We need a low-pressure liquid chromatography system with a fraction collector for a lab rental firm. Their customers are teaching labs and small biotech groups who hire a set for a few weeks. It gets wheeled between bench and cold room, students set it up, salty buffer ends up everywhere, and it comes back dirty. One set has to do the whole job: push buffer through a packed column, watch the outflow at 254 or 280 nm, give a paper trace to stick in a notebook, and collect the fractions overnight with nobody there. Plan on 300 sets a year.

For the separation, customers pack anything from 180 to 240 ml of resin and want it held at exactly the height they packed. Flow goes up to 800 ml/h, pressure up to 3 bar. No more than 0.1 ml of liquid may sit in the light path, or close peaks smear together. Fractions go into standard 15 x 100 mm test tubes, at least 80 a run, with nothing lost between tubes. If a tube overflows at night, the flow has to stop and nothing live may get wet.

One person rolls it, so keep it under 40 kg without liquid and no longer than 1.2 m. It must pass a door 800 mm wide and 2 m high. It runs on 220 V with the ordinary IEC cords that labs have, 70 W at most for the lot. When one function fails, the customer should be able to exchange just that bit on site in a quarter of an hour, and shouldn't be able to plug signal, stop and sensor leads into each other's places.

The designer's answer:

**What the brief asks in numbers**

Three bar on a 26 mm bore pushes with 531 mm² x 0.3 MPa = 159 N. A hundred full tubes weigh 2.15 kg (9.5 g glass and 12 g liquid each). I add two rough-handling cases: 50 N pulled sideways at the upper column clamp, and 50 N pressed on the rim of the tube rack's guard.

**Choosing what can be exchanged on site**

1. *Four separate instruments on a trolley.* Pump, detector, recorder and collector each have their own case, inlet and switch. One cabinet would need less wiring, but one fault would send the whole set back. They stand on rubber feet, so an exchange means plugs, tubing and a lift.

2. *Welded 304 trolley.* Shelves of 780 x 400 x 1 mm are welded to four 25 mm posts. The upper shelf carries 120 N. As a point load at mid-span that is 120 x 740 / 4 = 22,200 N mm. The two 21 mm long rims alone, taken as bare strips, offer 147 mm³, so 151 MPa against a yield of about 205. A folded channel under each shelf adds stiffness. The long rims are hemmed, and the side rims between the posts, so a hand there meets a fold and no cut edge. Loose instruments could slide off the front, so a 15 mm kerb with a rounded top is welded along each shelf's front edge. An exchange lifts them over it.

3. *Column outside the left end.* It would fit above the upper shelf, but then a leak during packing would fall on mains equipment. It hangs 127 mm left of a 14 mm rod standing in the left rear post. The 50 N pull acts 458 mm above the socket: 22,900 / 269 mm³ = 85 MPa in the rod. The same pull forward, 1.35 m above the floor, is 67.5 N m. Castors under the posts, trailing inward, would leave a wheelbase of 300 mm front to back, and 33 x 9.81 x 0.15 = 49 N m would not hold the trolley. So the posts stand on two outriggers of 30 x 30 x 1.5 mm tube, which set the castors 600 mm apart and leave 540 mm at worst. Column, clamps, rod and rear rails, 4.4 kg some 170 mm behind the middle, balance recorder, pump and detector in front of it. I put the centre of gravity within 10 mm of the middle, which gives 36 x 9.81 x 0.26 = 92 N m. With 200 N on one wheel, 150 mm beyond its post, the tube sees 30,000 / 1,550 mm³ = 19 MPa.

**Holding a bed at the height it was packed**

4. *A screwed piston.* Fixed ends would suit one bed only. A piston on an M24 x 1.5 stem travels 200 mm, giving beds of 302 to 502 mm. Two flats on the stem slide in the gland, so neither piston nor inlet line turns. The fine thread holds itself against the 159 N. The price is 133 turns from end to end.

**Moving buffer without wetting the pump**

5. *Peristaltic pump.* A piston pump holds pressure better, but salt dries in its valves and seals between hires. Here only a silicone tube and its end fittings are wetted, and the tube changes from the top. Six rollers squeeze a 2 x 3.6 mm tube to 1.4 mm, 12 percent less than its two walls. I estimate 0.24 ml a turn, so 62 rpm gives about 890 ml/h; the drive reaches 75 rpm. The second tube is a spare channel.

6. *Direct drive, sprung shoe.* Pumping against 3 bar takes only 0.3 MPa x 240 mm³ / 2π = 11 N mm; squeezing and friction take the rest. I allow 0.4 N m against the stepper's 0.55. A spring sets the squeeze near 40 N and the knob seats at 48 N, so a student can't overstress the shaft: 48 N x 14.7 mm / 12.3 mm³ = 57 MPa. The motor's bearings may govern: get its radial limit before release, or give the shaft's end a bearing.

**Reading a small volume**

7. *A 5 mm bore with a 4 mm path* holds 79 µl. Liquid enters below and leaves above, which carries air out of the beam. A mercury lamp and two filters on a reversible slide give 254 and 280 nm. Turning it opens the lamp's pocket; a switch that then cuts the lamp is needed and isn't in the model yet.

8. *A servo recorder for the trace.* The pen runs on two rods over 170 mm, pulled by a cord. At 200 rpm a 6.5 mm cord radius gives 136 mm/s against the 120 I want, and 0.18 N m gives 28 N against an allowance of 8. A geared stepper turns the chart drum through 18:45 teeth.

**A hundred tubes on a 400 mm shelf**

9. *Spiral rack and swinging arm.* Even 80 tubes in one ring at 17.2 mm pitch need a circle 453 mm across the tubes. A square rack is compact but needs two slides above dripping tubes. A spiral puts 100 tubes in a 240 mm disc, served by two rotary axes whose drives sit under the housing.

10. *Carousel drive.* Rack, tubes, dish and guard come to about 3.2 kg at a mean radius of 85 mm, 0.023 kg m². Reaching 90 degrees/s in 0.1 s takes 0.36 N m. The stepper holds 0.26 x 60/16 = 0.98 N m; I rate the belt at 0.5. The arm has the same drive, which gives 4 N at its 125 mm nozzle radius, enough for its light tubing.

11. *Bearings.* Fifty newtons on the rim at 125 mm is 6.25 N m. Two 608 bearings 47 mm apart take 133 N each. The spindle sees 145 MPa at its 7.6 mm groove, so it is 42CrMo4. The dish's 2.5 mm ABS takes the same moment at its 34 mm hub flange and must be worked out before release.

**Spills at night**

12. *Lead liquid away, then stop it.* The dish drains into a gutter in the housing's top. Collars keep liquid from the spindles and a dam keeps it from the inlet. A sensor in the gutter's outlet releases the pump's run line. The collector holds that line only while the stop valve draws current, so a dead collector or an unplugged valve stops the pump too. An unplugged spill sensor doesn't yet: its plug needs a loop that breaks the run line. The same valve pinches the line between tubes. The gutter empties onto the upper shelf. From a plain shelf that liquid could run off towards the lower instruments, so here the kerb goes all round, and its seams and those at the posts are welded tight. All the liquid aboard, 1.2 l in the tubes, 0.5 in the beaker and 0.27 in the column, would stand 1.97 l / 0.295 m² = 6.7 mm deep, below cases on 12 mm feet.

**Making 300 a year**

- Chassis, covers and panels: laser-cut and folded sheet, no tooling. Coating is masked at earth studs and screw seats.
- Flanges, piston, stem, gland and knob: turned acetal, which stands buffer. The piston is 25.6 mm in the 26 mm glass, room to swell.
- Clamp jaws, optical block and pump head: milled.
- Collector housing and dish: injection moulded, with draft. Gutter, collars and drains must be watertight without seams, which justifies two moulds.
- Rack discs, pump lid and drip arm: laser-cut acrylic.
- Pen carriage and sprockets: sintered nylon.
- Bought: glass tube, castors, motors, bearings, belts, supplies, lamp, valve, keypads, fittings.

**Leads and liquid lines**

- Signal, stop, sensor and spill plugs have 3, 2, 5 and 4 pins.
- Leads between shelves are tied to the rear posts.
- PTFE line runs from pump to flow cell, where there is pressure; silicone runs before the pump and through the valve.
- The column's inlet line keeps a loop on the lower shelf and pays it out as the stem rises.

**Assembly and service**

1. Weld the trolley, castor plugs included, and polish it; press in caps and rod socket; fit castors. The posts are welded to the shelves before the kerbs, which stand 2 mm from them and would bar the torch; the kerbs are welded from outside.
2. Build each instrument on its chassis, cover last. Long leads let the collector housing and pump cover lift while plugged in.
3. Build the rack, place it on its spigot and peg, load the tubes, add the guard, then fit the drip arm's collar, the arm and the stop valve.
4. Lift the instruments and the beaker over the kerbs, and plug in the signal leads.
5. Stand the rod in its post and fit the clamps. Build the column from the glass outward, set it against the rear jaws, then pin and close the front ones. Connect tubing and mains last.

For a new pump tube, back off the knob, remove four lid screws, press the tube into the slit clips, push its ends onto their barbs and pinch a new hose clip on the delivery side.

**Check against the brief**

- 180 to 240 ml bed: met, 160 to 267 ml.
- 800 ml/h and 3 bar: to be tested together, since tubing slips under pressure. The silicone tube's rating must be had first; below 3 bar, a stiffer tube must replace it.
- 0.1 ml in the light path: met, 0.079 ml.
- 254 and 280 nm: both filters fitted. The lamp is strongest at 254 and faint at 280, so sensitivity at 280 is to be tested; if it falls short, a phosphor must turn 254 into 280.
- Paper trace: met, up to 170 mm wide.
- 80 tubes: met, 100.
- Nothing lost between tubes: to be tested.
- Overflow: to be tested. The upper shelf's kerb has room for the whole spill, including what drains after the pump stops.
- 40 kg: estimated 36 to 38 kg, to be weighed.
- 1.2 m long: met, 1.00 m with a brake pedal pointing outward.
- Door: met, 0.76 m wide with the brake pedals pointing outward and about 1.79 m high with the stem fully up.
- 220 V, IEC cords: met.
- 70 W: to be measured. Two 25 W supplies at full load, 5 W in the detector and 13 W in a stalled recorder would make 68 W before losses, which take more than the 2 W left. So the pump and collector boards each measure their 12 V input and turn down their motors' current at 1.2 A, or 14.4 W. I allow 80 percent efficiency for the supplies and 60 for the transformers with their regulators: 28.8 / 0.8 + 18 / 0.6 = 66 W. Carousel and arm move in turn, and the carousel may slow down.
- Exchange in a quarter of an hour: to be timed.
- Different kinds of lead can't be crossed: met.
- Cold room: to be tested; the vented cases can collect condensation, so the boards need a protective varnish.
- Overnight alone: open. At 800 ml/h the 0.5 l beaker lasts 38 minutes, the tubes 90. The tubes' 1.2 l allow 100 ml/h over 12 hours. The firm must name the night's flow, which sets the vessel.
- Salt and cleaning: open. Clamp bodies and jaws, the drip arm's collar and the dish's hub are bare aluminium and must be anodised; the zinc-plated castors must become stainless.

Open until the rental firm answers: there is no common emergency stop, only four switches; one switch ahead of the four cords would serve. The mercury lamp needs a current RoHS exemption for EU sale. The outriggers reach 128 mm past the shelves, where a foot can meet them, so their black caps must take a signal colour. The wheelbase is still shorter front to back than lengthwise, so the trolley should be rolled lengthwise.

Next:

1. Tipping test, with the castors trailing inward: before release.
2. Overflow test, also on a floor that isn't level: before release.
3. Power at the four cords, and the pump's torque at 3 bar, with the current capped: before release.
4. The dish's strength, the pump motor's radial limit and the silicone tube's pressure rating: before release.

design.py (build123d, millimetres) builds the pieces and their assembly, and ends with product, the parts list, where each made piece names the folder of its shop programs. Its other words: bodies: what moves as one, the first standing still; joins: how the copies of a body hold; joints: a tree, each at 0 in the pose drawn; stops: copies that meet at the end of a range; couples: gears, screws, belts and cables; followers: pushed along until they touch; rolls: how it runs on the floor; springs: their two ends; cables: drawn only; order: each copy with the way it comes from, and how far; show: about six seconds of the product at work; along: threaded on before the wire is fixed; carries: the load of its use; yearly: how many are made in a year; spec: the ratings, loads, sizes and flows of such a product; drives: what moves each axis; tools: tool points with their payload. Part 1 of 6:

FILE: design.py
"""Low-pressure liquid chromatography system: trolley, column, UV detector, fraction collector, pump and chart recorder."""
import math

from build123d import *


# ---------------------------------------------------------------- frames and shop sizes
UP = (Align.CENTER, Align.CENTER, Align.MIN)
HANG = (Align.CENTER, Align.CENTER, Align.MAX)
CUT = Mode.SUBTRACT
FRONT, REAR, DOWN = Rot(90, 0, 0), Rot(0, 0, 180) * Rot(90, 0, 0), Rot(180, 0, 0)  # where a part's z axis points
RIGHT, LEFT = Rot(0, 90, 0), Rot(0, -90, 0)
PITCH = {3: 0.5, 4: 0.7, 5: 0.8, 6: 1, 8: 1.25, 12: 1.75}  # ISO metric coarse
CLEAR_M3, CLEAR_M4, CLEAR_M5, SUNK_M3 = 3.4, 4.5, 5.5, 6.8
DRILL_POINT = 0.3  # the length of a 118 degree point, in diameters
PILOT_SMALL, PILOT_LARGE = 2.3, 3.1  # for tapping screws 2.9 and 3.9
CLINCH_M3, STANDOFF_M4 = 4.2, 7.1  # holes for self-clinching nuts and standoffs
FIT = 0.03  # slip fit
PIN_D, PIN_L, PIN_HOLE = 3, 16, 2.97  # ISO 2338 dowels, pressed in
DIMPLE_D, DIMPLE_DEEP, DIMPLE_TIP = 4.2, 1.5, 1.85  # an M4 set screw that enters such a hole carries torque both ways
PORT, PORT_PITCH, PORT_CORE, PORT_DEEP = 6.35, 0.907, 5.5, 6  # 1/4-28 UNF flat-bottom port
PORT_FLOOR, NUT_HEAD = 7.5, 7  # a tube goes through its nut and seats on the port's floor
LINE_D, LINE_BORE, CAPILLARY_D = 3.2, 1.6, 1.6  # liquid tubing

# ---------------------------------------------------------------- trolley
SHELF_W, SHELF_D, SHELF_T, SHELF_RIM = 780, 400, 1, 21
SHELF_Z = (200, 690)
STIFFENER_L, STIFFENER_W, STIFFENER_H = 700, 50, 18  # under each shelf
HEM_R, HEM_LEG = SHELF_T, 5  # rims and stiffeners are hemmed inward, so that a hand meets no cut edge
HEM_DROP, SIDE_HEM_L = HEM_R + SHELF_T, 330  # the side hems end at the posts, and leave the corners free for the brake's punch
POST_D, POST_WALL, POST_X, POST_Y, POST_TOP = 25, 1.5, 370, 180, 883
POSTS = [(-POST_X, -POST_Y), (POST_X, -POST_Y), (POST_X, POST_Y), (-POST_X, POST_Y)]
SPIGOT_D = POST_D - 2 * POST_WALL + 0.05  # knurled, pressed into the posts
RAIL_D, RAIL_WALL = 12, 1
RAIL_Z = [z + rise for z in SHELF_Z for rise in (70, 140)]
COPE = 11  # a rail ends this far from the post's axis
BALL_D, BALL_SPIGOT, BALL_HOLLOW, BALL_HOLLOW_DEEP = 34, 16, 16, 37
KERB_H, KERB_T, KERB_X, KERB_Y = 15, 3, 387.5, 197.5  # on the front edge of both shelves, and all round the upper one, which catches spills
OUTRIGGER, OUTRIGGER_WALL, OUTRIGGER_R, OUTRIGGER_L, CASTOR_Y = 30, 1.5, 3, 650, 300  # square tubes under the posts spread the castors
OUTRIGGER_CAP_T, OUTRIGGER_CAP_DEEP = 3, 10
PLUG_L, PLUG_RIM = OUTRIGGER, 2  # through both walls of the outrigger
CASTOR_D, CASTOR_W, CASTOR_H, CASTOR_OFF, CASTOR_HEAD, CASTOR_HUB = 75, 25, 90, 30, 44, 29
CASTOR_STEM, CASTOR_STEM_L, CASTOR_AXLE, CASTOR_T = 12, 25, 8, 2.5
OUTRIGGER_FOOT = CASTOR_H + PLUG_RIM
POST_FOOT = OUTRIGGER_FOOT + OUTRIGGER
CASTOR_AT = [(x, math.copysign(CASTOR_Y, y)) for x, y in POSTS]
CASTORS = [Pos(x, y, CASTOR_H) * Rot(0, 0, math.copysign(90, y)) for x, y in CASTOR_AT]  # the wheels trail outwards

# ---------------------------------------------------------------- rod and clamps
SOCKET_L, SOCKET_RIM, SOCKET_DEEP = 50, 9, 45
ROD_D, ROD_BORE, ROD_TOP = 14, 14.1, 1462
SOCKET_SCREW = Pos(0, POST_D / 2, SOCKET_RIM / 2) * REAR
ROD_FOOT = POST_TOP + SOCKET_RIM - SOCKET_DEEP
CLAMP_Z = (1032, 1350)
BOSS_W, BOSS_FRONT, BOSS_BACK, BOSS_H, BOSS_OFFSET, BOSS_SCREW_X = 30, 28, 15, 22, 14, -4
COLUMN_X, COLUMN_Y = -497, POST_Y - BOSS_OFFSET
SHANK_D, SHANK_BORE, SHANK_L, SHANK_STUB, SHANK_IN = 8, 8.1, 128, 21, 14  # screwed into the body and locked by a thin nut
BOSS_CROSS, BOSS_SCREWS = Pos(BOSS_W / 2, -BOSS_OFFSET, 0) * RIGHT, (Pos(0, BOSS_BACK, 0) * REAR, Pos(BOSS_SCREW_X, -BOSS_FRONT, 0) * FRONT)
BODY_SIDE, BODY_FROM, BODY_TO, BODY_SCREWS = 12, 56, 100, (62, 75)  # along the clamp, from the column's axis
JAW_TAIL, JAW_STUD_X, JAW_ARC, JAW_BLEND = 82, 38, (48, 150), 6.5
FINGER_T, FINGER_W, FINGER_Z, THUMB_W = 5, 7, 12.5, BODY_SIDE  # the front jaw has two fingers, the rear jaw one
JAW_DEEP, FIXED_JAW_DEEP = 8, 10
JAW_PIVOT, JAW_STAND, JAW_HEEL, JAW_EAR, JAW_EAR_T, JAW_PLAY = sum(BODY_SCREWS) / 2, 9.5, 10, 10, 3, 0.2  # the front jaw's hinge
JAW_PIN, JAW_PIN_L = 4, 18
JAW_PIN_HOLE, JAW_PIN_EYE = JAW_PIN - 0.03, JAW_PIN + 0.1
JAW_H, FORK_H, FORK_GAP = BODY_SIDE + 2 * (JAW_PLAY + JAW_EAR_T), 2 * FINGER_Z + FINGER_W, 2 * FINGER_Z - FINGER_W
FORK_ROOT, FORK_R, FORK_X = 23, 4.5, 28  # the gap between the fingers ends; the fork falls at 45 degrees to the arm
JAW_OPEN = math.degrees(math.acos(BODY_SIDE / 2 / math.hypot(JAW_STAND, JAW_HEEL)) - math.atan2(JAW_HEEL, JAW_STAND))  # its heel meets the body: a mouth of 44
JAW_STUD_L, JAW_SLOT = 50, 7.5
SPRING_WIRE, SPRING_D, SPRING_COILS, SPRING_FREE, SPRING_L = 0.6, 6.5, 10, 30, BODY_SIDE / 2 + JAW_STAND  # opens the jaw with 8 N shut, 2 N open
SLEEVE_WALL, SLEEVE_SQUEEZE = 1.5, 0.1
BOSSES = [Pos(-POST_X, POST_Y, z) for z in CLAMP_Z]
CLAMPS = [Pos(COLUMN_X, COLUMN_Y, z) for z in CLAMP_Z]

# ---------------------------------------------------------------- column
GLASS_D, GLASS_BORE, GLASS_L, GLASS_FOOT, GLASS_PITCH = 40, 26, 590, 892, 2
JAW_R = GLASS_D / 2 + SLEEVE_WALL - SLEEVE_SQUEEZE + FINGER_T / 2
FLANGE_D, FLANGE_T, FLANGE_PCD, GASKET_T, GASKET_D, GASKET_BORE = 108, 22, 90, 3, 104, 26.5
FLANGE_BOLTS = [(FLANGE_PCD / 2 * math.cos(math.radians(a)), FLANGE_PCD / 2 * math.sin(math.radians(a))) for a in (45, 135, 225, 315)]
GLAND_THREAD, GLAND_PITCH, GLAND_D, GLAND_H, GLAND_STUB = 32, 1.5, 50, 39, 20
PISTON_D, PISTON_L, PISTON_Z, PISTON_GROOVES = 25.6, 26, 1210, (6, 18)  # room for the acetal to swell in the glass
GROOVE_D, GROOVE_W = 22.6, 2.65  # for O-rings 22 x 2
FRIT_D, FRIT_T, FRIT_SEAT, FRIT_LIP, FRIT_MOUTH = 23, 2, 22.75, 0.5, 22.4  # the bed support is pressed in behind a lip
SPREADERS, SPREADER_L, SPREADER_W, SPREADER_DEEP = 4, 19, 1.5, 0.5  # a star of grooves leads the flow over its back
FLANGE_EDGE, OUTLET_BORE, PISTON_BORE, GLAND_BORE = 1.2, 3.5, 2.5, 25.4
STEM_D, STEM_BORE, STEM_STUB, STEM_THREAD, PISTON_SCREW_Z = 25, 10, 12, 15, 7.5  # a set screw locks the piston to the stem
STEM_SCREW, BED_RANGE = 24, 200  # M24 x 1.5: the knob is its nut, and sets the piston onto any bed of 300 to 500
STEM_FLATS, GUIDE_PLAY, GUIDE_Z, GUIDE_R = 20, 0.2, 9, 4.5  # two flats run in the gland, so that neither the piston nor the inlet line turns
STEM_GUIDE = (STEM_SCREW + 2 * GUIDE_PLAY, STEM_FLATS + GUIDE_PLAY)
STEM_HEAD, STEM_HEAD_L, STEM_GROOVE, STEM_SLOT, STEM_CLIP_T = 22, 2.2, 21, 1.3, 1.2  # DIN 471 22 x 1.2 ends the way down
KNOB_D, KNOB_H, KNOB_NECK, KNOB_NECK_L, KNOB_WELL, KNOB_WELL_DEEP = 48, 20, 40, 4, 32, 5
KNOB_SOCKET, KNOB_SOCKET_DEEP, KNOB_PLAY = KNOB_NECK + 0.2, 16, 0.1  # the neck goes on into the gland, where two pins in its groove take the thrust
KNOB_PIN, KNOB_PIN_L, KNOB_PIN_R, KNOB_PIN_Z = 4, 30, 17, GLAND_H - KNOB_SOCKET_DEEP / 2
KNOB_PINS = [Pos(0, s * KNOB_PIN_R, KNOB_PIN_Z) * RIGHT for s in (-1, 1)]
END_PLUG_RISE, END_PLUG_GROOVE, OUTLET_THREAD, OUTLET_DEEP = 20, 11, 10, 15
OUTLET_NECK, OUTLET_NECK_L, OUTLET_D, OUTLET_L, FERRULE_H = 12, 13, 20, 22, 3
FERRULE_D, FERRULE_NOSE, CONE_MOUTH, CONE_ANGLE = 7, 3.8, 6, 60  # the nut's cone closes the ferrule on the tube
OUTLET_TAKE_UP = 1  # the nut stands off the plug, so that it bears on its ferrule
OUTLET_STUB = OUTLET_DEEP - FERRULE_H + OUTLET_TAKE_UP
SPANNER_HOLES, SPANNER_D, SPANNER_DEEP = [Pos(0, y, -FLANGE_T) * DOWN for y in (-11.5, 11.5)], 3, 5  # in the end plug
WASHER_T = 1
COLUMN = Pos(COLUMN_X, COLUMN_Y, 0)
COLUMN_ENDS = [COLUMN * Pos(0, 0, GLASS_FOOT) * DOWN, COLUMN * Pos(0, 0, GLASS_FOOT + GLASS_L)]  # z points out of the glass
END_PLUG = COLUMN * Pos(0, 0, GLASS_FOOT - GASKET_T)
GLAND = COLUMN_ENDS[1] * Pos(0, 0, GASKET_T + FLANGE_T)
KNOB_FOOT, KNOB_TOP = GLAND_H - KNOB_SOCKET_DEEP + 2 * KNOB_PLAY, GLAND_H + KNOB_NECK_L + KNOB_H  # from the gland's seat
STEM_SHOULDER = GLAND.position.Z + GUIDE_Z - BED_RANGE - PISTON_Z - PISTON_L  # meets the gland's guide at the top of the travel
STEM_CLIP_Z = GLAND.position.Z + KNOB_TOP - KNOB_WELL_DEEP - PISTON_Z - PISTON_L
STEM_SCREW_END, STEM_L = STEM_CLIP_Z - 1, STEM_CLIP_Z + STEM_SLOT + STEM_HEAD_L
STEM_TAP = Pos(0, STEM_D / 2, PISTON_SCREW_Z) * REAR

# ---------------------------------------------------------------- what the four instruments share
SHEET, COVER_T, BEND_R = 1.5, 1, 1.5
EDGE_BREAK = 0.25  # on the cut edges of covers and panels that a hand meets
LIP_H, LIP_SCREW_Z, LIP_INSET, COVER_SCREW_INSET = 16, 10, 12, 30
FOOT_D, FOOT_H, FOOT_SEAT = 20, 12, 2.8
BOARD_T, BOARD_Z, BOARD_INSET = 1.6, 10, 5  # boards and all else under the covers
BOARD, SMALL_BOARD = (120, 70), (96, 62)
INLET_CUT, INLET_SCREWS = (27.5, 47.5, 1), (-20, 20)  # IEC 60320 C14 inlet with fuse and switch, screwed on
SOCKET_HOLE, BUSH_HOLE = 12.2, 7.3  # GX12 sockets; M7 panel bushes
SUPPLY, SUPPLY_HOLES = (78, 51, 28), (-27.5, 27.5)
TRANSFORMER, TRANSFORMER_HOLES = (57, 25, 48), (-35, 35)
KNOB_SEAT = 7  # a knob's skirt over the panel's back
STEPPER_SIDE, STEPPER_PILOT, STEPPER_SHAFT = 42.3, 22, 24  # NEMA 17
STEPPER_HOLES = [(x, y) for x in (-15.5, 15.5) for y in (-15.5, 15.5)]

# ---------------------------------------------------------------- UV detector: origin at the middle of the lower front edge
DET = Pos(-168, -120, SHELF_Z[1] + FOOT_H)
DET_W, DET_D, DET_H = 270, 180, 150
DET_FEET = [(x, y) for x in (-115, 115) for y in (20, 160)]
METER, METER_CUT, METER_AT = (79, 43), (76, 39.5), (-62, 95)
DET_KNOBS, DET_LAMP = [(-61, 31), (93, 65), (42, 28)], (-110, 29)  # range, light, zero; pilot lamp
RANGES, RANGE_STEP, DIAL_R = 7, 30, (12, 16)
RANGE_TICKS = [[tuple(Vector(DET_KNOBS[0]) + Vector(0, r).rotate(Axis.Z, RANGE_STEP * (k - RANGES // 2)))[:2] for r in DIAL_R] for k in range(RANGES)]
PLATE_W, PLATE_H, PLATE_T, PLATE_AT, PLATE_SCREW, PLATE_PORT = 44, 96, 3, (42, 90.5), 41, 25.5
BLOCK_D, BLOCK_H, BLOCK_PILLARS, PILLAR_L = 54, 98, (20, 44), 40
POCKET_X, POCKET_W, POCKET_H, POCKET_DEEP, POCKET_R = -1.5, 26, 68, 46, 6.5
LIGHT_Y = 33  # the beam behind the panel's face
CELL_W, CELL_R, CELL_BACK, CELL_STALK, CELL_FLAT = 20, 17.5, 12, 8, 15
CELL_BORE, CELL_LAND, CELL_CHANNEL, WINDOW_D, WINDOW_T, WINDOW_GASKET = 5, 3, 1.5, 10.8, 2, 0.5  # path 4, 79 microlitres
RETAINER_D, RETAINER_L = 12, 6
FILTER_D, FILTER_R, SLIDE_T, SLIDE_W = 10, 11, 3, 15
CAN_D, CAN_L, CAN_BORE, CAN_THREAD, CAN_STUB, CAN_APERTURE, CAN_FLOOR = 26, 44, 19.2, 16, 7, 8, 4
CAN_GROOVES, CAN_GROOVE_D, CAN_GROOVE_W = (33, 39), 21.4, 2  # two O-rings 19 x 1.5 hold the glass and keep daylight out
SHADE_D, SHADE_R, SHADE_L, SHADE_DROOP, SHADE_CUFF, UNION_L = 6, 12, 28, (18, 5), 4.3, 12  # black sleeves on the tubes at the cell, stretched over the unions' noses
UNION_BACK, UNION_GRIP = 5, (4, 8)  # how far the capillary and the line enter it
DET_BOARD, DET_TRANSFORMER, DET_INVERTER, INVERTER_HOLES = (35, 122), (-80, 122), (-70, 66), (-30, 30)
DET_INLET, DET_SOCKETS, DET_VENT, DET_EARTH = (-85, 95), [(70, 92), (100, 92)], (-5, 100), (-45, 160)
OPTICS = DET * Pos(PLATE_AT[0], 0, PLATE_AT[1])
BEAM = [OPTICS * Pos(0, LIGHT_Y, 0) * way for way in (LEFT, RIGHT)]  # toward the lamp
BLOCK_FRONT_TAPS, BLOCK_FOOT_TAPS = [Pos(0, SHEET, s * PLATE_SCREW) * FRONT for s in (-1, 1)], [Pos(0, y, -BLOCK_H / 2) * DOWN for y in BLOCK_PILLARS]
BLOCK_THREAD, CELL_THREAD = 9, 8
CELL_FACES = [Pos(s * CELL_W / 2, LIGHT_Y, 0) * Rot(0, s * 90, 0) for s in (-1, 1)]
CELL_TAPS = [Pos(0, 0, 0) * FRONT, Pos(-CELL_W / 2, LIGHT_Y - FILTER_R, 0) * LEFT]  # for the plate, for the filter slide
CELL_PORTS = [Pos(0, LIGHT_Y, CELL_FLAT), Pos(0, LIGHT_Y, -CELL_FLAT) * DOWN]  # out at the crown, in at the bottom: the flow carries air out of the beam

# ---------------------------------------------------------------- fraction collector: origin under the carousel's axis
COL = Pos(162, 0, SHELF_Z[1] + FOOT_H)
HOUSING_W, HOUSING_FRONT, HOUSING_BACK, HOUSING_RIM, HOUSING_TOP = 264, -190, 140, 22, 116
HOUSING_WALL, HOUSING_EDGE, DRAFT = 3, 5, 1.5
SLOPE_ANGLE, SLOPE_FOOT = 50, 43
SLOPE = Pos(0, HOUSING_FRONT + 0.5, SLOPE_FOOT) * Rot(SLOPE_ANGLE, 0, 0)
REAR_OPENING, REAR_FLARE = (204, 94), 4
TRAY_W, TRAY_FRONT, TRAY_BACK, TRAY_H, TRAY_REAR_H = 252, -186, 133.5, 24, 98
COL_FEET = [(x, -168) for x in (-81, 81)] + [(x, 119) for x in (-110, 110)]
COL_PILLARS, COL_PILLAR_L = [(-112, -105), (112, -105), (-112, 90), (112, 0)], 100
KEYPAD, KEYPAD_Y, KEYPAD_T = (244, 83), 47.5, 0.8
LCD_AT, LCD_VIEW, KEYPAD_TAIL, TAIL_WINDOW = (-60, 49), (66, 30), (8, 60), (26, 12)  # the window passes the tail's plug
COL_KEYS = [(x, y) for x in (37, 57, 77) for y in (21, 36, 51, 66)] + [(100, 21)]
COL_RUN_KEY, COL_SOFT_KEYS = (100, 66), [(x, 17) for x in (-80, -60, -40)]
COL_BOARD, COL_SUPPLY, COL_EARTH = (0, -95), (-58, 72), (-85, 118)
COL_INLET, COL_VENT = (-70, 52), (60, 52)  # the cord's plug passes under the trolley's rail
COL_SOCKETS = [(-25, 40), (-25, 78), (5, 78), (5, 40)]  # peak signal, pump, valve and drop sensor, spill sensor
DECK_Z, DECK_T = 25, 3
DECK_TOP = DECK_Z + DECK_T
DECK_OUTLINE = [(-92, -38), (52, -38), (125, 70), (125, 131), (44, 131), (20, 40), (-92, 40)]
DECK_STANDOFFS = [(-82, -29), (-82, 31), (42, -27), (115, 76), (54, 122)]
ARM_AXIS = (102, 108)
DRIVES = [Rot(0, 0, 180), Pos(*ARM_AXIS) * Rot(0, 0, 225)]  # carousel, drip arm; x points to the motor
BELT_C, BELT_Z, BELT_W, BELT_PITCH, BIG_TEETH, SMALL_TEETH = 60.4, 16, 6, 2, 60, 16  # GT2, 200 long
BEARING_BORE, BEARING_D, BEARING_W = 8, 22, 7  # 608
BEARING_SEAT = BEARING_D - 0.01  # M7
CARRIER_D, CARRIER_H, CARRIER_FLANGE, CARRIER_FLANGE_T, CARRIER_PILOT, CARRIER_SPIGOT, CARRIER_BORE = 28, 52, 45, 5, 26, 2, 19
CARRIER_SCREWS = [(18.5 * math.cos(math.radians(a)), 18.5 * math.sin(math.radians(a))) for a in (60, 180, 300)]
BEARING_Z = (DECK_TOP - CARRIER_SPIGOT, DECK_TOP + CARRIER_H - BEARING_W)
SPINDLE_FOOT, SPINDLE_TOP, SPINDLE_FLAT, CLIP_GROOVE, CLIP_SLOT = 4, 100, 3.5, 7.6, 0.9  # DIN 471 8 x 0.8
CLIP_Z = (BEARING_Z[0] - CLIP_SLOT, BEARING_Z[1] + BEARING_W)
SPINDLE_FLATS = ((SPINDLE_FOOT, 13), (89, SPINDLE_TOP))
HUB_Z, HUB_D, HUB_FLANGE, HUB_FLANGE_T, HUB_PILOT, HUB_DEEP, HUB_SCREW_Z, FLAG_Z, FLAG_L = 81, 16, 34, 6, 10, 20, 13, 5.5, 20
CENTRE_L, CENTRE_TAPER, CENTRE_TIP = 8, 10, 4  # the hub's pilot goes on as a spigot that finds and centres the rack
HOME, HOME_PILLAR_L, HOME_EARS = Rot(0, 0, -45) * Pos(35, 0, 0), 50, (-6, 6)
DISH_D, DISH_Z, DISH_LEDGE, DISH_TOP, DISH_WALL, DISH_FLOOR_R, DISH_CUP = 258, 119, 140, 147, 2.5, 118, 57
DISH_SEAT = DISH_LEDGE - 3  # the middle lies lower, so that the rack clears the screws' heads
DISH_SCREWS = [(13 * math.cos(math.radians(a)), 13 * math.sin(math.radians(a))) for a in (30, 150, 255)]  # uneven, so that the dish fits its hub one way only
PEG_AT, PEG_D, PEG_H, PEG_NOTCH = (119.8, 0), 3.5, 6, 3.9  # the dish drives the rack by one peg, so the rack goes on one way only
COLLAR_BORE, COLLAR_H, POST_HOLE = 38, 6, 17
GUTTER_R, GUTTER_W, GUTTER_DEEP, GUTTER_Y = 90, 16, 4, 60  # a spill drains from the dish into a ring in the housing's top, and out over its left side
DRAIN_D, DRAIN_LIP_D, DRAIN_LIP_H = 8, 11, 2  # in the dish's floor, 15 below the hub's seat
DRAINS = [(GUTTER_R * math.cos(math.radians(a)), GUTTER_R * math.sin(math.radians(a))) for a in (60, 180, 300)]
DAM_L, DAM_T, DAM_H, DAM_Y = 246, 1.8, 5, 130  # keeps what falls on the top from running down the back to the mains inlet
SPILL_SENSOR, SPILL_AT = (24, 10, 2.5), (-108, GUTTER_Y, HOUSING_TOP - GUTTER_DEEP)  # in the gutter's outlet
GUARD_D, GUARD_WALL, GUARD_H = 250, 3, 145
DISC_D, DISC_T, DISC_Z = 240, 3, (DISH_LEDGE, 166, 216)
TUBE_D, TUBE_L, TUBE_COUNT, TUBE_PITCH, TUBE_OUTER_R, TUBE_HOLE, TUBE_SEAT = 15, 100, 100, 17.2, 103, 15.5, 8
RACK_POST_D, RACK_POST_THREAD = 8, 9
CENTRE_D, CENTRE_FLANGE, CENTRE_BORE, CENTRE_DEEP = 16, 19, HUB_PILOT + 0.1, 21  # the rack's socket on the spigot
RACK_POSTS = [(112.5 * math.cos(math.radians(a)), 112.5 * math.sin(math.radians(a))) for a in (80, 200, 320)] + [(0, 0)]  # the middle one leads the load from the floor to the handle
HANDLE_D, HANDLE_STEM, HANDLE_H, HANDLE_STUD = 18, 10, 33, 16
DRIP_POST_D, DRIP_POST_TOP, VALVE_THREAD = 14, 332, 12
ARM_L, ARM_Z, ARM_T, ARM_HUB, ARM_TIP = 125, 294, 10, 30, 14  # loosened, the arm slides up and swings out over the guard
ARM_BORE, ARM_RING_H, ARM_KEY_R, ARM_KEY_HOLE = DRIP_POST_D + FIT, 10, 11, 3.1  # it comes down on a collar, whose dowel gives it back its heading
ARM_DIMPLE, ARM_INSERT = Pos(-DRIP_POST_D / 2, 0, ARM_Z - ARM_RING_H / 2 - HUB_Z) * LEFT, Pos(0, ARM_HUB / 2, ARM_T / 2) * REAR
NOZZLE_D, NOZZLE_L, NOZZLE_TIP, NOZZLE_TIP_L, NOZZLE_BORE = 8, 16, 5, 10, 2.8
VALVE_D, VALVE_H = 32, 49
TUBE_UNDER_NOZZLE = 97


def spiral():
    """Radius and angle of each tube, from the outside in: one pitch apart along the spiral and from turn to turn."""
    places, angle = [], 0
    for _ in range(TUBE_COUNT):
        radius = TUBE_OUTER_R - TUBE_PITCH * angle / 360
        places.append((radius, angle))
        angle += 2 * math.degrees(math.asin(TUBE_PITCH / 2 / (radius - TUBE_PITCH ** 2 / radius / 4 / math.pi)))
    return places


def aim(tube):
    """The arm's heading and the rack's turn that bring this tube (1 to 100) under the nozzle."""
    radius, angle = spiral()[tube - 1]
    span, inward = math.hypot(*ARM_AXIS), 180 + math.degrees(math.atan2(ARM_AXIS[1], ARM_AXIS[0]))
    heading = inward + math.degrees(math.acos((span ** 2 + ARM_L ** 2 - radius ** 2) / (2 * span * ARM_L)))
    x, y = ARM_AXIS[0] + ARM_L * math.cos(math.radians(heading)), ARM_AXIS[1] + ARM_L * math.sin(math.radians(heading))
    return heading, (math.degrees(math.atan2(y, x)) - angle) % 360


TUBES = [(r * math.cos(math.radians(a)), r * math.sin(math.radians(a))) for r, a in spiral()]
TUBE_Z = DISH_LEDGE + DISC_T + math.sqrt(TUBE_D ** 2 - TUBE_SEAT ** 2) / 2 - TUBE_D / 2
ARM_HEADING, RACK_TURN = aim(TUBE_UNDER_NOZZLE)
RACK, ARM = COL * Rot(0, 0, RACK_TURN), COL * Pos(*ARM_AXIS) * Rot(0, 0, ARM_HEADING)
COL_MOTORS = [COL * drive * Pos(BELT_C, 0, 0) for drive in DRIVES]

# ---------------------------------------------------------------- pump: origin at the middle of the lower front edge
PUMP = Pos(141, -180, SHELF_Z[0] + FOOT_H)
PUMP_W, PUMP_D, PUMP_H, ROTOR_Y = 112, 150, 121, 80
PUMP_FEET = [(x, y) for x in (-38, 38) for y in (24, 136)]
PUMP_PANEL, PUMP_PANEL_Z, READOUT, READOUT_Z, PUMP_TAIL = (90, 97), 63.5, (63, 20), 89, (0, 28)
PUMP_TAIL_WINDOW = (20, 6.5)  # passes the tail's plug
PUMP_KEYS = [(x, z) for x in (-26, -8.7, 8.7, 26) for z in (41, 58)]
PUMP_BOARD, PUMP_SUPPLY, PUMP_EARTH = (0, 39), (-4, 100), (0, 136)
PUMP_INLET, PUMP_SOCKET, PUMP_VENT = (22, 72), (-28, 95), (-24, 55)
HEAD_W, HEAD_FRONT, HEAD_BACK, HEAD_H, HEAD_FLOOR = 118, -82, 53, 24, 3.5  # about the rotor's axis
CHAMBER_W, CHAMBER_FRONT, CHANNEL_Y, CHANNEL_W = 60, -62, 34, 14
PUMP_TUBE_BORE, PUMP_TUBE_D = 2, 3.6  # the bore sets the flow
CHANNEL_FRONT, TUBE_GUIDE_R = CHANNEL_Y - CHANNEL_W / 2, 12  # the taut tubes lie on this wall, and on round guides from it into the chamber
TUBE_GUIDE, PUMP_TUBE_Y = (CHAMBER_W / 2 + TUBE_GUIDE_R, CHANNEL_FRONT - TUBE_GUIDE_R), CHANNEL_FRONT + PUMP_TUBE_D / 2
DRAIN_FLOOR, WEIR_D, WEIR_BORE, WEIR_TOP = 2.5, 13, 6, 6.5  # a burst tube drains by the channel, past the case's sides; a weir under the rotor keeps the shaft dry
HEAD_SCREWS, PILOT_DEEP, SCREW_POCKET, SCREW_POCKET_DEEP = [(x, y) for x in (-40, 40) for y in (-40, 15)], 1, 7, 2  # all blind, from below
LID_W, LID_FRONT, LID_BACK, LID_T = 112, -57, 52, 4
LID_SCREWS = [(x, y) for x in (-50, 50) for y in (-51, 46.5)]
ROLLERS, ROLLER_R, ROLLER_D, ROLLER_L, ROLLER_PIN, ROLLER_PIN_L = 6, 15, 10, 12, 4, 18
ROLLER_PIN_HOLE, ROLLER_BORE = ROLLER_PIN - 0.03, ROLLER_PIN + 0.1  # the acetal rollers run free on the hardened pins
ROLLER_AT = [(ROLLER_R * math.cos(math.radians(a)), ROLLER_R * math.sin(math.radians(a))) for a in range(30, 360, 360 // ROLLERS)]
ROTOR_D, ROTOR_HUB, ROTOR_Z, ROTOR_DISC, ROTOR_GAP, ROTOR_RECESS = 38, 19, 4, 3, 12.4, WEIR_D + 1
ROTOR_H = 2 * ROTOR_DISC + ROTOR_GAP
SQUEEZE_GAP = 1.4  # between roller and shoe: two tube walls of 0.8, less 12 percent
SHOE_R = ROLLER_R + ROLLER_D / 2 + SQUEEZE_GAP
SHOE_FRONT, SHOE_BACK, SHOE_H, SHOE_SCREW_Z = -58, -8, 20, 11
SQUEEZE_L, SQUEEZE_TRAVEL = 25, 1  # the knob works on the shoe through a spring, and seats on the head after this travel
SQUEEZE_WIRE, SQUEEZE_D, SQUEEZE_COILS, SQUEEZE_FREE, SQUEEZE_FITTED = 1.4, 10, 6, 20.5, 16  # 40 N as set, 48 N with the knob seated, 4 N with it backed off
CAP_D, CAP_L, CAP_SPIGOT, CAP_SPIGOT_L = 10.2, 8, 6.5, 5
SHOE_SEAT, SHOE_BORE, SHOE_BORE_DEEP = Pos(0, SHOE_FRONT, SHOE_SCREW_Z - HEAD_FLOOR) * FRONT, 10.5, CAP_L + SQUEEZE_FITTED
PUMP_TUBE_Z, PUMP_TUBE_END, TUBE_STOPS = (10.4, 16), 74, 165  # the way from clip to clip is 178.5: it stretches the tubes by 8 percent
TUBE_STOP_D, TUBE_STOP_L, CLIP_SLIT, BARB_OVER, BARB_L, BARB_COLLAR = 5.4, 3, 2, 0.3, 4, 2
ADAPTER_BARB, ADAPTER_BARB_L, ADAPTER_D, ADAPTER_L, HOSE_CLIP_W = 2.7, 7, 10, 11, 3.5  # the delivery end is clipped to its barb
CLIP_T, CLIP_SCREW, HEAD_THREAD, HEAD_BORE = 3, (21, 13.2), 8, STEPPER_PILOT + 0.1
CLIP_Y, CLIP_H = (14.5, PUMP_TUBE_Y + 4), 17  # a tube comes down behind it
CHAMBER_BACK, CHAMBER_R = CHANNEL_Y + CHANNEL_W / 2, 6.5
CLIP_TAPS, SQUEEZE_TAP = [Pos(s * HEAD_W / 2, *CLIP_SCREW) * Rot(0, s * 90, 0) for s in (-1, 1)], Pos(0, HEAD_FRONT, SHOE_SCREW_Z) * FRONT
HEAD = PUMP * Pos(0, ROTOR_Y, PUMP_H)
BEAKER, BEAKER_D, BEAKER_H, BUFFER_H = Pos(291, -125, SHELF_Z[0]), 86, 120, 82
BEAKER_WALL, BEAKER_STEP = 2, 9.5  # a tick for each 50 ml
DIP_AT = (14, 12)  # where the suction tube hangs in the beaker

# ---------------------------------------------------------------- chart recorder: origin at the middle of the lower front edge
REC = Pos(-143, -163, SHELF_Z[0] + FOOT_H)
REC_W, REC_D, REC_H = 320, 145, 206
REC_FEET = [(x, y) for x in (-120, 120) for y in (28, 124)]
BAY_X, BAY_W, BAY_Z = -43, 188, (20, 193)  # the paper bay between the cheeks
BAY = (BAY_X - BAY_W / 2, BAY_X + BAY_W / 2)
FRAME_X, FRAME_Z, FRAME_W, FRAME_T = (-158.5, 61), (2, 204), 8, 4
FRAME_SCREWS = [(x, z) for x in (FRAME_X[0] + FRAME_W / 2, FRAME_X[1] - FRAME_W / 2) for z in (50, 170)]
FRAME_NOTCHES, FRAME_NOTCH_DEEP = ((-140, -80), (-20, 45)), 2.5
FRONT_SCREWS, FRONT_FLANGE = [(x, 11) for x in (-100, 0, 100)], 17
FRONT_HOLE, FRONT_SLOT = (-145.5, 58, 4), (-145.5, 24, 9, 4, 1)
CONTROLS_X, CONTROLS_Z, CONTROLS_T = (62, 158), (3, 203), 1
CONTROL_SEAMS = [((92, 8), (92, 184)), ((146, 8), (146, 184)), ((65, 186), (155, 186)), ((65, 128), (144, 128))]
REC_KNOBS = [(131, 171), (75, 171), (76, 147), (78, 32)]  # span, damping, zero, chart feed
REC_TOGGLES, REC_POWER, REC_TERMINAL = [(122, 147), (136, 147)], (136, 42), (136, 21)
TERMINAL_H, JACK_BORE, JACK_DEEP = 12, 3.6, 15  # IEC 60603-11 two-pole jack 3.5: the input on its tip, the common on its sleeve
KEY_PITCH, KEY_BANKS, BANK_Y = 10, [(77, 82, 4), (135, 92, 6)], 6  # chart speeds and input ranges: x, z, keys
CHEEK_FRONT, CHEEK_BACK, CHEEK_TOP, CHEEK_LIP = 4, 62, 198, 17
CHEEK_FOOT_SCREWS, BRIDGE_SCREWS, CHEEK_SCREW_OUT = (30, 50), (122, 142), 11.5
TAB_W, TAB_L, TAB_PLAY = 12, 2, 0.5
DRUM_AT, DRUM_D, DRUM_WALL, DRUM_L = (24, 131), 28, 2, 168
SPROCKET_W, SPROCKET_SPIGOT, SPROCKET_PINS, SPROCKET_PIN_Z, SPROCKET_SCREW_Z = 8.5, 8, 14, 5.5, 4.4
SPROCKET_SEAT = Pos(DRUM_D / 2, 0, SPROCKET_SCREW_Z) * RIGHT
DRUM_SHAFT_D, DRUM_SHAFT_PLAY, DRUM_SHAFT_X, DRUM_FLAT, BUSH_D = 6, 0.05, (-143, 69.5), 2.5, 8
MOTOR_SHAFT_D, PULLEY_BORE, PULLEY_GROOVE = 5, 6, 3.15
MODULE, PINION_TEETH, WHEEL_TEETH, GEAR_W, GEAR_L, GEAR_X, PINION_HUB, WHEEL_HUB, GEAR_SCREW_Z, BACKLASH = 0.8, 18, 45, 5, 11.5, 57.5, 12, 18, 8.3, 0.08
GEAR_C, GEAR_ANGLE = MODULE * (PINION_TEETH + WHEEL_TEETH) / 2, 30
PINION_AT = (DRUM_AT[0] + GEAR_C * math.sin(math.radians(GEAR_ANGLE)), DRUM_AT[1] - GEAR_C * math.cos(math.radians(GEAR_ANGLE)))
CHART_MOTOR_X, CHART_EARS = BAY[1] + 20, [(PINION_AT[0] + s * 17.5, PINION_AT[1] - 8) for s in (-1, 1)]
GUIDE_D, GUIDE_BORE, GUIDE_THREAD, GUIDES = 6, 6.1, 8, [(38, 164), (38, 186)]
BAIL_AT, BAIL_D, BAIL_EYE, BAIL_BOSS = (15.25, 148.5), 6, 6.2, 10  # the paper bail hangs in the scale's ears and lifts with it for loading
BAIL_GROOVE, BAIL_SLOT = 4, 0.8  # DIN 6799 4
BAIL_SLEEVE_D, BAIL_SLEEVE_L, BAIL_SLEEVE_X = 10, 8, 83  # they stand 0.5 off the drum and keep the chart on its pins
PLATEN_Y, PLATEN_Z, PLATEN_TAB, PLATEN_LIP = 8, (109, 124), 118, (-6, 101)  # its lip leads the written chart out at the front
PAPER_TRAY_Y, PAPER_TRAY_Z, PAPER_TRAY_TABS, PAPER_TRAY_NOTCH = (7, 53), (17, 30, 135), (70, 24), (14, 15, 4)
DEFLECTOR = (33, 151)  # the tray's back turns a new chart over the drum
SCALE_Y, SCALE_Z, SCALE_WINDOW, SCALE_SPAN = 8, (151, 187.5), (171.5, 174, 11), 160
SCALE_PIVOT, SCALE_PIN, SCALE_EYE, SCALE_SWING = (14.5, 184), 3, 3.1, (0, 96.7)  # the scale swings up, and stays up between two wave washers
SCALE_GAP, SCALE_STOP, PILOT_PIN_HOLE, PILOT_PIN_L = 0.7, (16, 160), 3.5, 6  # down, the edges of its ears lie on two pins
SCALE_W = BAY_W - 2 * SCALE_GAP
BAIL_CLIP_X = SCALE_W / 2 - SHEET - BAIL_SLOT
CARRIAGE_W, PEN_D, PEN_X, PEN_ARM_Z, PEN_GUIDE_W, PEN_GUIDE_L = 18, 8, 26, (169, 174), 12, 20
PEN_BORE, PEN_NIB, PEN_GATE, PEN_FLOAT, PEN_LIFT = 8.1, 3, 3.6, 1.5, 10  # the pen lies on the chart by its weight
PEN_BARREL = PEN_ARM_Z[1] - PEN_GUIDE_L - 1  # lifted until the barrel is out of the bore, the nib leaves by the gate
PEN_PARK, PEN_RIB = 4, (1.5, 2.5)  # lifted so far and twisted, the pen stands on its rib, clear of the chart
PEN_RANGE = (BAY[0] + CARRIAGE_W / 2 - PEN_X, BAY[1] - CARRIAGE_W / 2 - PEN_X)
CORD_Y, CORD_Z, CORD_R, CORD_D, PULLEY_X = 51.5, 175, 6.5, 0.5, (80, -148)  # servo, potentiometer
PULLEY_D, PULLEY_L, PULLEY_Y, PULLEY_SCREW_Z = 17, 12, 55, 9
ANCHOR_D, ANCHOR_R, CORD_TAKE_UP = 1.5, 7.1, 2  # a cord's end is knotted in each flange; the potentiometer slides to tighten the loop
BRIDGE_X, BRIDGE_Z, SERVO_SCREWS = (-157.5, 104), (113, 198), [(s * 15.5, -7) for s in (-1, 1)]
STRAP_L, STRAP_W, STRAP_RISE, STRAP_SCREWS, STRAP_Y = 186, 20, 11, (-72, 72), 70
STRAP_BAR, TOP_SCREWS = (310, 25, 6), [(x, 10) for x in (-110, 110)]  # under the cover; from the cover into the front
REC_BOARD, REC_TRANSFORMER, REC_EARTH = (-25, 103), (105, 92), (62, 128)
REC_INLET, REC_SOCKET, REC_VENT = (105, 100), (20, 100), (-70, 100)
DRUM = REC * Pos(BAY_X, *DRUM_AT)
CHART_MOTOR = REC * Pos(CHART_MOTOR_X, *PINION_AT) * Rot(0, 0, -90) * FRONT
PEN_DRIVES = [REC * Pos(x, CHEEK_BACK + SHEET, CORD_Z) * FRONT for x in PULLEY_X]

# ---------------------------------------------------------------- places of the shared parts, in the order detector, collector, pump, recorder
CASES = (DET, COL, PUMP, REC)
REARS = (DET_D, TRAY_BACK, PUMP_D, REC_D)
FEET = [case * Pos(x, y, 0) for case, feet in zip(CASES, (DET_FEET, COL_FEET, PUMP_FEET, REC_FEET)) for x, y in feet]
BOARDS = [case * Pos(x, y, BOARD_Z) for case, (x, y) in zip(CASES, (DET_BOARD, COL_BOARD, PUMP_BOARD, REC_BOARD))]
BOARD_SIZES = (BOARD, BOARD, SMALL_BOARD, BOARD)
EARTHS = [case * Pos(x, y, 0) for case, (x, y) in zip(CASES, (DET_EARTH, COL_EARTH, PUMP_EARTH, REC_EARTH))]
INLETS = [case * Pos(x, y, z) * REAR for case, y, (x, z) in zip(CASES, REARS, (DET_INLET, COL_INLET, PUMP_INLET, REC_INLET))]
SOCKETS = [case * Pos(x, y - SHEET, z) * REAR for case, y, group in zip(CASES, REARS, (DET_SOCKETS, COL_SOCKETS, [PUMP_SOCKET], [REC_SOCKET])) for x, z in group]
SOCKET_KINDS = ("Signal", "Signal", "Signal", "Stop", "Sensor", "Spill", "Stop", "Signal")  # 3, 2, 5 and 4 pins: no plug fits another kind's socket
SUPPLIES = [COL * Pos(*COL_SUPPLY, SHEET), PUMP * Pos(*PUMP_SUPPLY, SHEET)]
TRANSFORMERS = [DET * Pos(*DET_TRANSFORMER, SHEET), REC * Pos(*REC_TRANSFORMER, SHEET)]
POTS = [DET * Pos(x, SHEET, z) * FRONT for x, z in DET_KNOBS] + [REC * Pos(x, SHEET, z) * FRONT * Rot(0, 0, 90) for x, z in REC_KNOBS]
POT_PANELS = [SHEET] * len(DET_KNOBS) + [SHEET + CONTROLS_T] * len(REC_KNOBS)
REC_FITTINGS = [REC * Pos(x, -CONTROLS_T, z) * FRONT for x, z in (*REC_TOGGLES, REC_POWER, REC_TERMINAL)]
PILOT_LAMP = DET * Pos(DET_LAMP[0], 0, DET_LAMP[1]) * FRONT


def board_holes(size, at=(0, 0)):
    return [(at[0] + sx * (size[0] / 2 - BOARD_INSET), at[1] + sy * (size[1] / 2 - BOARD_INSET)) for sx in (-1, 1) for sy in (-1, 1)]


def header(size, number):
    """The middle of a board's keyed header: J1 to J4 along the rear edge, J5 to J8 along the front."""
    return ((number - 1) % 4 - 1.5) * (size[0] - 20) / 4, (size[1] / 2 - 6) * (1 if number < 5 else -1)


def cover_screws(depth):
    return COVER_SCREW_INSET, depth - COVER_SCREW_INSET


def bank_screws(x, z, keys):
    return [(x, z + s * (keys * KEY_PITCH / 2 + 7)) for s in (-1, 1)]


HEADER_H = 10
# JST XH headers of each board: number, ways. Two on one board have the same ways only if they have the same pin-out, so that a swapped lead does no harm
HEADER_WAYS = [{1: 2, 2: 3, 3: 4, 4: 4, 5: 7, 6: 8, 7: 5, 8: 6}, {1: 2, 2: 4, 3: 4, 4: 7, 5: 5, 6: 8, 7: 3, 8: 6},
               {1: 2, 2: 4, 3: 3, 5: 5, 6: 6}, {1: 3, 2: 4, 3: 5, 4: 2, 5: 6, 6: 8, 7: 7, 8: 9}]
HEADER_PIECES = {ways: f"{word} way header" for ways, word in enumerate(("Two", "Three", "Four", "Five", "Six", "Seven", "Eight", "Nine"), 2)}
HEADERS = {ways: [(k, BOARDS[k] * Pos(*header(BOARD_SIZES[k], j), BOARD_T)) for k in range(4) for j, w in HEADER_WAYS[k].items() if w == ways] for ways in HEADER_PIECES}
BOARD_POSTS = [board * Pos(x, y, 0) for board, size in zip(BOARDS, BOARD_SIZES) for x, y in board_holes(size)]
COVER_SCREWS = [case * Pos(s * w / 2, y, LIP_SCREW_Z) * Rot(0, s * 90, 0) for case, w, d in ((DET, DET_W, DET_D), (PUMP, PUMP_W, PUMP_D), (REC, REC_W, REC_D)) for s in (-1, 1) for y in cover_screws(d)]
CHEEK_SCREW_X = (BAY[0] - CHEEK_SCREW_OUT, BAY[1] + CHEEK_SCREW_OUT)


# ================================================================ sketches and features that several pieces use
def half(*points):
    """The half section (radius, height) of a turned piece."""
    with BuildSketch(Plane.XZ) as section:
        Polygon(*points, align=None)
    return section.sketch


def ring(bore, d, z0, z1, edge=0.0):
    """The half section of a ring with its four edges broken."""
    a, b = bore / 2, d / 2
    if not edge:
        return half((a, z0), (b, z0), (b, z1), (a, z1))
    return half((a + edge, z0), (b - edge, z0), (b, z0 + edge), (b, z1 - edge), (b - edge, z1), (a + edge, z1), (a, z1 - edge), (a, z0 + edge))


def strip(plane, points, t, radii=None):
    """The section of a bent sheet along its middle line; radii are the inside radii of the bends."""
    points = [Vector(*p) for p in points]
    ways = [(b - a).normalized() for a, b in zip(points, points[1:])]
    left = [Vector(-w.Y, w.X) for w in ways]
    sides = []
    for s in (t / 2, -t / 2):
        edges, last = [], points[0] + left[0] * s
        for k, corner in enumerate(points[1:-1]):
            r = (radii[k] if radii else BEND_R) + t / 2
            turn = math.atan2(ways[k].cross(ways[k + 1]).Z, ways[k].dot(ways[k + 1]))
            back, hand = r * math.tan(abs(turn) / 2), math.copysign(1, turn)
            start, end = corner - ways[k] * back + left[k] * s, corner + ways[k + 1] * back + left[k + 1] * s
            centre = corner - ways[k] * back + left[k] * r * hand
            edges += [Edge.make_line(last, start), Edge.make_three_point_arc(start, centre + (corner - centre).normalized() * (r - s * hand), end)]
            last = end
        sides += edges + [Edge.make_line(last, points[-1] + left[-1] * s)]
    ends = [Edge.make_line(p + n * t / 2, p - n * t / 2) for p, n in ((points[0], left[0]), (points[-1], left[-1]))]
    return plane * Face(Wire.combine(sides + ends)[0])


def openings(plane, holes=(), windows=()):
    """Round holes (x, y, d) and windows (x, y, width, height, corner radius) on a plane."""
    with BuildSketch(plane) as sketch:
        for d in sorted({hole[2] for hole in holes}):
            with Locations([hole[:2] for hole in holes if hole[2] == d]):
                Circle(d / 2)
        for x, y, w, h, r in windows:
            with Locations((x, y)):
                RectangleRounded(w, h, r) if r else Rectangle(w, h)
    return sketch.sketch


def pierce(plane, holes=(), windows=(), reach=SHEET + 0.1):
    extrude(openings(plane, holes, windows), amount=reach, both=True, mode=CUT)


def sized(places, d):
    return [(x, y, d) for x, y in places]


def facing(y):
    """The upright plane at y, with x across and z up."""
    return Plane.XZ.offset(-y)


def bore(places, d, depth):
    """Plain holes, going down the z axis of each place."""
    with Locations(*places):
        Cylinder(d / 2, depth, align=HANG, mode=CUT)


def tapped(places, d, depth, pitch=None):
    """Blind tapped holes; the core hole runs three pitches further."""
    pitch = pitch or PITCH[d]
    bore(places, d, depth)
    bore(places, round(d - pitch, 1), depth + 3 * pitch)


def drilled(places, d, depth):
    """Blind holes that keep the drill's point."""
    bore(places, d, depth)
    with Locations([place * Pos(0, 0, -depth) for place in places]):
        Cone(0, d / 2, DRILL_POINT * d, align=HANG, mode=CUT)


def ported(places):
    bore(places, PORT, PORT_DEEP)
    bore(places, PORT_CORE, PORT_FLOOR)


def countersunk(places, depth):
    """For ISO 10642 M3."""
    with Locations(*places):
        Cone(CLEAR_M3 / 2, SUNK_M3 / 2, (SUNK_M3 - CLEAR_M3) / 2, align=HANG, mode=CUT)
    bore(places, CLEAR_M3, depth)


def scribed(lines, plane):
    """Engraved lines, each from one point of the plane to another."""
    with BuildSketch(plane) as marks:
        for a, b in lines:
            with Locations((Vector(a) + Vector(b)) / 2):
                Rectangle(math.dist(a, b) + 0.2, 0.2, rotation=math.degrees(math.atan2(b[1] - a[1], b[0] - a[0])))
    extrude(marks.sketch, amount=-0.3, mode=CUT)


def lip(place, length, height):
    """A flange bent up (z) from the edge of a sheet, with a relief at each end; x points out of the sheet."""
    root = BEND_R + SHEET + 1
    with Locations(place * Pos(0, 0, SHEET / 2)):
        Box(2 * root, length + 2 * SHEET, SHEET, mode=CUT)
    extrude(strip(Plane(place * FRONT), [(-root, SHEET / 2), (-SHEET / 2, SHEET / 2), (-SHEET / 2, height)], SHEET), amount=length / 2, both=True)


def chassis(width, front, back, front_h, back_h, lip_h=LIP_H):
    """A floor with a front wall, a rear wall and two side lips."""
    m = SHEET / 2
    line = ([(front + m, front_h), (front + m, m)] if front_h else [(front, m)]) + [(back - m, m), (back - m, back_h)]
    extrude(strip(Plane.YZ, line, SHEET), amount=width / 2 - 0.5, both=True)
    start = front + (LIP_INSET if front_h else FRONT_FLANGE + 4)
    for s in (-1, 1):
        lip(Pos(s * width / 2, (start + back - LIP_INSET) / 2, 0) * Rot(0, 0, 90 - s * 90), back - LIP_INSET - start, lip_h)


def cover_pilots(width, depth):
    pierce(Plane.YZ, [(y, LIP_SCREW_Z, PILOT_SMALL) for y in cover_screws(depth)], reach=width)


def cover(width, depth, height, t, brim=2):
    """A top with two sides, screwed to the chassis's lips."""
    x, z = (width - t) / 2, height - t / 2
    extrude(strip(facing((depth + 2 - brim) / 2), [(-x, 0), (-x, z), (x, z), (x, 0)], t), amount=(depth + 2 + brim) / 2, both=True)
    pierce(Plane.YZ, [(y, LIP_SCREW_Z, CLEAR_M3) for y in cover_screws(depth)], reach=width)

def rear_wall(y, inlet, sockets, vent, slots):
    vents = [(vent[0] + 7 * (k - (slots - 1) / 2), vent[1], 3, 36, 1) for k in range(slots)]
    pierce(facing(y), sized(sockets, SOCKET_HOLE) + sized(along(inlet, INLET_SCREWS), CLINCH_M3), [(*inlet, *INLET_CUT), *vents])


def floor_holes(feet, size, board, earth):
    return sized(feet, PILOT_LARGE) + sized(board_holes(size, board), CLINCH_M3) + [(*earth, 4)]


def along(at, offsets):
    return [(at[0] + x, at[1]) for x in offsets]


# ================================================================ trolley
def hems(plane, width, depth):
    """The section of the open hems at the foot of a channel's two legs."""
    with BuildSketch(plane) as section:
        with Locations((width / 2 - HEM_DROP, HEM_DROP - depth)):
            Circle(HEM_DROP)
            Circle(HEM_R, mode=CUT)
            Rectangle(2 * HEM_DROP, 2 * HEM_DROP, align=(Align.CENTER, Align.MIN), mode=CUT)
            with Locations((-HEM_DROP, 0)):
                Rectangle(SHELF_T, HEM_LEG, align=Align.MIN)
        mirror(about=Plane.YZ)
    return section.sketch


def make_shelf():
    x, y, z, foot = (SHELF_W - SHELF_T) / 2, (SHELF_D - SHELF_T) / 2, -SHELF_T / 2, HEM_DROP - SHELF_RIM
    with BuildPart() as shelf:
        extrude(strip(Plane.YZ, [(-y, foot), (-y, z), (y, z), (y, foot)], SHELF_T, (SHELF_T, SHELF_T)), amount=x - 2, both=True)
        extrude(strip(Plane.XZ, [(-x, -SHELF_RIM), (-x, z), (x, z), (x, -SHELF_RIM)], SHELF_T, (SHELF_T, SHELF_T)), amount=y - 2, both=True)
        reliefs = [(s * (SIDE_HEM_L + SHELF_T) / 2, -SHELF_RIM, SHELF_T, 2 * HEM_DROP + SHELF_T, 0) for s in (-1, 1)]
        pierce(Plane.YZ, windows=[(0, -SHELF_RIM, SIDE_HEM_L, 2 * HEM_DROP, 0), *reliefs], reach=SHELF_W)
        extrude(hems(Plane.YZ, SHELF_D, SHELF_RIM), amount=x - 2, both=True)
        extrude(hems(Plane.XZ, SHELF_W, SHELF_RIM), amount=SIDE_HEM_L / 2, both=True)
        pierce(Plane.XY, sized(POSTS, POST_D + 0.2))
    return shelf.part


def make_stiffener():
    y, z, foot = (STIFFENER_W - SHELF_T) / 2, -SHELF_T / 2, HEM_DROP - STIFFENER_H
    with BuildPart() as channel:
        extrude(strip(Plane.YZ, [(-y, foot), (-y, z), (y, z), (y, foot)], SHELF_T, (SHELF_T, SHELF_T)), amount=STIFFENER_L / 2, both=True)
        extrude(hems(Plane.YZ, STIFFENER_W, STIFFENER_H), amount=STIFFENER_L / 2, both=True)
    return channel.part


def make_post():
    with BuildPart() as post:
        revolve(ring(POST_D - 2 * POST_WALL, POST_D, 0, POST_TOP - POST_FOOT))
    return post.part


def rail(reach):
    """A tube along x, coped to the posts at both ends."""
    with BuildPart() as tube:
        with BuildSketch(Plane.YZ):
            Circle(RAIL_D / 2)
            Circle(RAIL_D / 2 - RAIL_WALL, mode=CUT)
        extrude(amount=reach - COPE, both=True)
        pierce(Plane.XY, [(-reach, 0, POST_D), (reach, 0, POST_D)], reach=RAIL_D)
    return tube.part


def make_rear_rail():
    return rail(POST_X)


def make_side_rail():
    return rail(POST_Y)


def spigot(length):
    return [(0, -length), (SPIGOT_D / 2 - 1, -length), (SPIGOT_D / 2, 1.5 - length), (SPIGOT_D / 2, 0), (POST_D / 2, 0)]


def make_ball_cap():
    with BuildPart() as cap:  # turned, not pressed in halves
        revolve(half(*spigot(BALL_SPIGOT), (POST_D / 2, BALL_D / 2), (0, BALL_D / 2)))
        with Locations((0, 0, BALL_D / 2)):
            Sphere(BALL_D / 2)
        bore([Pos(0, 0, -BALL_SPIGOT) * DOWN], BALL_HOLLOW, BALL_HOLLOW_DEEP)
    return cap.part


def make_castor_plug():
    with BuildPart() as plug:
        revolve(half(*spigot(PLUG_L), (POST_D / 2, PLUG_RIM), (0, PLUG_RIM)))
        bore([Pos(0, 0, PLUG_RIM)], CASTOR_STEM, CASTOR_STEM_L + 2)  # M12 castor stem; closed above
    return plug.part


def make_outrigger():
    inner = OUTRIGGER - 2 * OUTRIGGER_WALL
    with BuildPart() as beam:
        with BuildSketch(Plane.XZ):
            RectangleRounded(OUTRIGGER, OUTRIGGER, OUTRIGGER_R)
            RectangleRounded(inner, inner, OUTRIGGER_R - OUTRIGGER_WALL, mode=CUT)
        extrude(amount=OUTRIGGER_L / 2, both=True)
        pierce(Plane.XY, [(0, s * CASTOR_Y, SPIGOT_D + 0.15) for s in (-1, 1)], reach=OUTRIGGER)
    return beam.part


def make_outrigger_cap():
    inner = OUTRIGGER - 2 * OUTRIGGER_WALL
    with BuildPart() as cap:
        extrude(openings(Plane.XY, windows=[(0, 0, OUTRIGGER, OUTRIGGER, OUTRIGGER_R)]), amount=OUTRIGGER_CAP_T)
        extrude(openings(Plane.XY, windows=[(0, 0, inner, inner, OUTRIGGER_R - OUTRIGGER_WALL)]), amount=-OUTRIGGER_CAP_DEEP)
    return cap.part


def kerb(length):
    """A flat bar on edge along x, rounded where a hand meets it."""
    with BuildPart() as bar:
        Box(length, KERB_T, KERB_H, align=UP)
        fillet(bar.edges().filter_by(Axis.X).group_by(Axis.Z)[-1], 1)
    return bar.part


def make_long_kerb():
    return kerb(2 * KERB_X)


def make_side_kerb():
    return kerb(2 * (KERB_Y - KERB_T))


def make_rod_socket():
    with BuildPart() as socket:
        revolve(half(*spigot(SOCKET_L), (POST_D / 2, SOCKET_RIM - 1), (POST_D / 2 - 1, SOCKET_RIM), (0, SOCKET_RIM)))
        bore([Pos(0, 0, SOCKET_RIM)], ROD_BORE, SOCKET_DEEP)
        chamfer(socket.edges().group_by(Axis.Z)[-1].sort_by(SortBy.RADIUS)[0], 0.5)
        bore([SOCKET_SCREW], 5, POST_D / 2)  # M5 set screw
    return socket.part


def make_rod():
    with BuildPart() as rod:
        Cylinder(ROD_D / 2, ROD_TOP - ROD_FOOT, align=UP)
        chamfer(rod.edges().filter_by(GeomType.CIRCLE), 1)
    return rod.part


# ================================================================ clamps
def make_boss_head():
    with BuildPart() as boss:
        with BuildSketch(), Locations((0, (BOSS_BACK - BOSS_FRONT) / 2)):
            RectangleRounded(BOSS_W, BOSS_FRONT + BOSS_BACK, 7)
        extrude(amount=BOSS_H / 2, both=True)
        Hole(ROD_BORE / 2)
        bore([BOSS_CROSS], SHANK_BORE, BOSS_W)
        bore(BOSS_SCREWS, 5, BOSS_FRONT - BOSS_OFFSET)  # M5 thumb screws
    return boss.part


def stub(d, pitch, length):
    """A threaded end below z = 0, with its chamfer and its relief."""
    root, relief = d / 2 - 0.7 * pitch, 2 * pitch
    return [(0, -length), (root, -length), (d / 2, 0.7 * pitch - length), (d / 2, -relief), (root, -relief), (root, 0)]


def make_clamp_shank():
    with BuildPart() as shank:
        revolve(half(*stub(SHANK_D, PITCH[SHANK_D], SHANK_STUB), (SHANK_D / 2, 0), (SHANK_D / 2, SHANK_L - 1), (SHANK_D / 2 - 1, SHANK_L), (0, SHANK_L)))
    return shank.part


def make_clamp_body():
    with BuildPart() as body:
        with BuildSketch(Plane.YZ.offset(BODY_FROM)):
            Rectangle(BODY_SIDE, BODY_SIDE)
        extrude(amount=BODY_TO - BODY_FROM)
        pierce(Plane.XZ, [(x, 0, 3) for x in BODY_SCREWS], reach=BODY_SIDE)
        pierce(Plane.XY, [(JAW_PIVOT, 0, JAW_PIN_HOLE)], reach=BODY_SIDE)
        tapped([Pos(BODY_TO, 0, 0) * RIGHT], SHANK_D, SHANK_IN + 2)
    return body.part
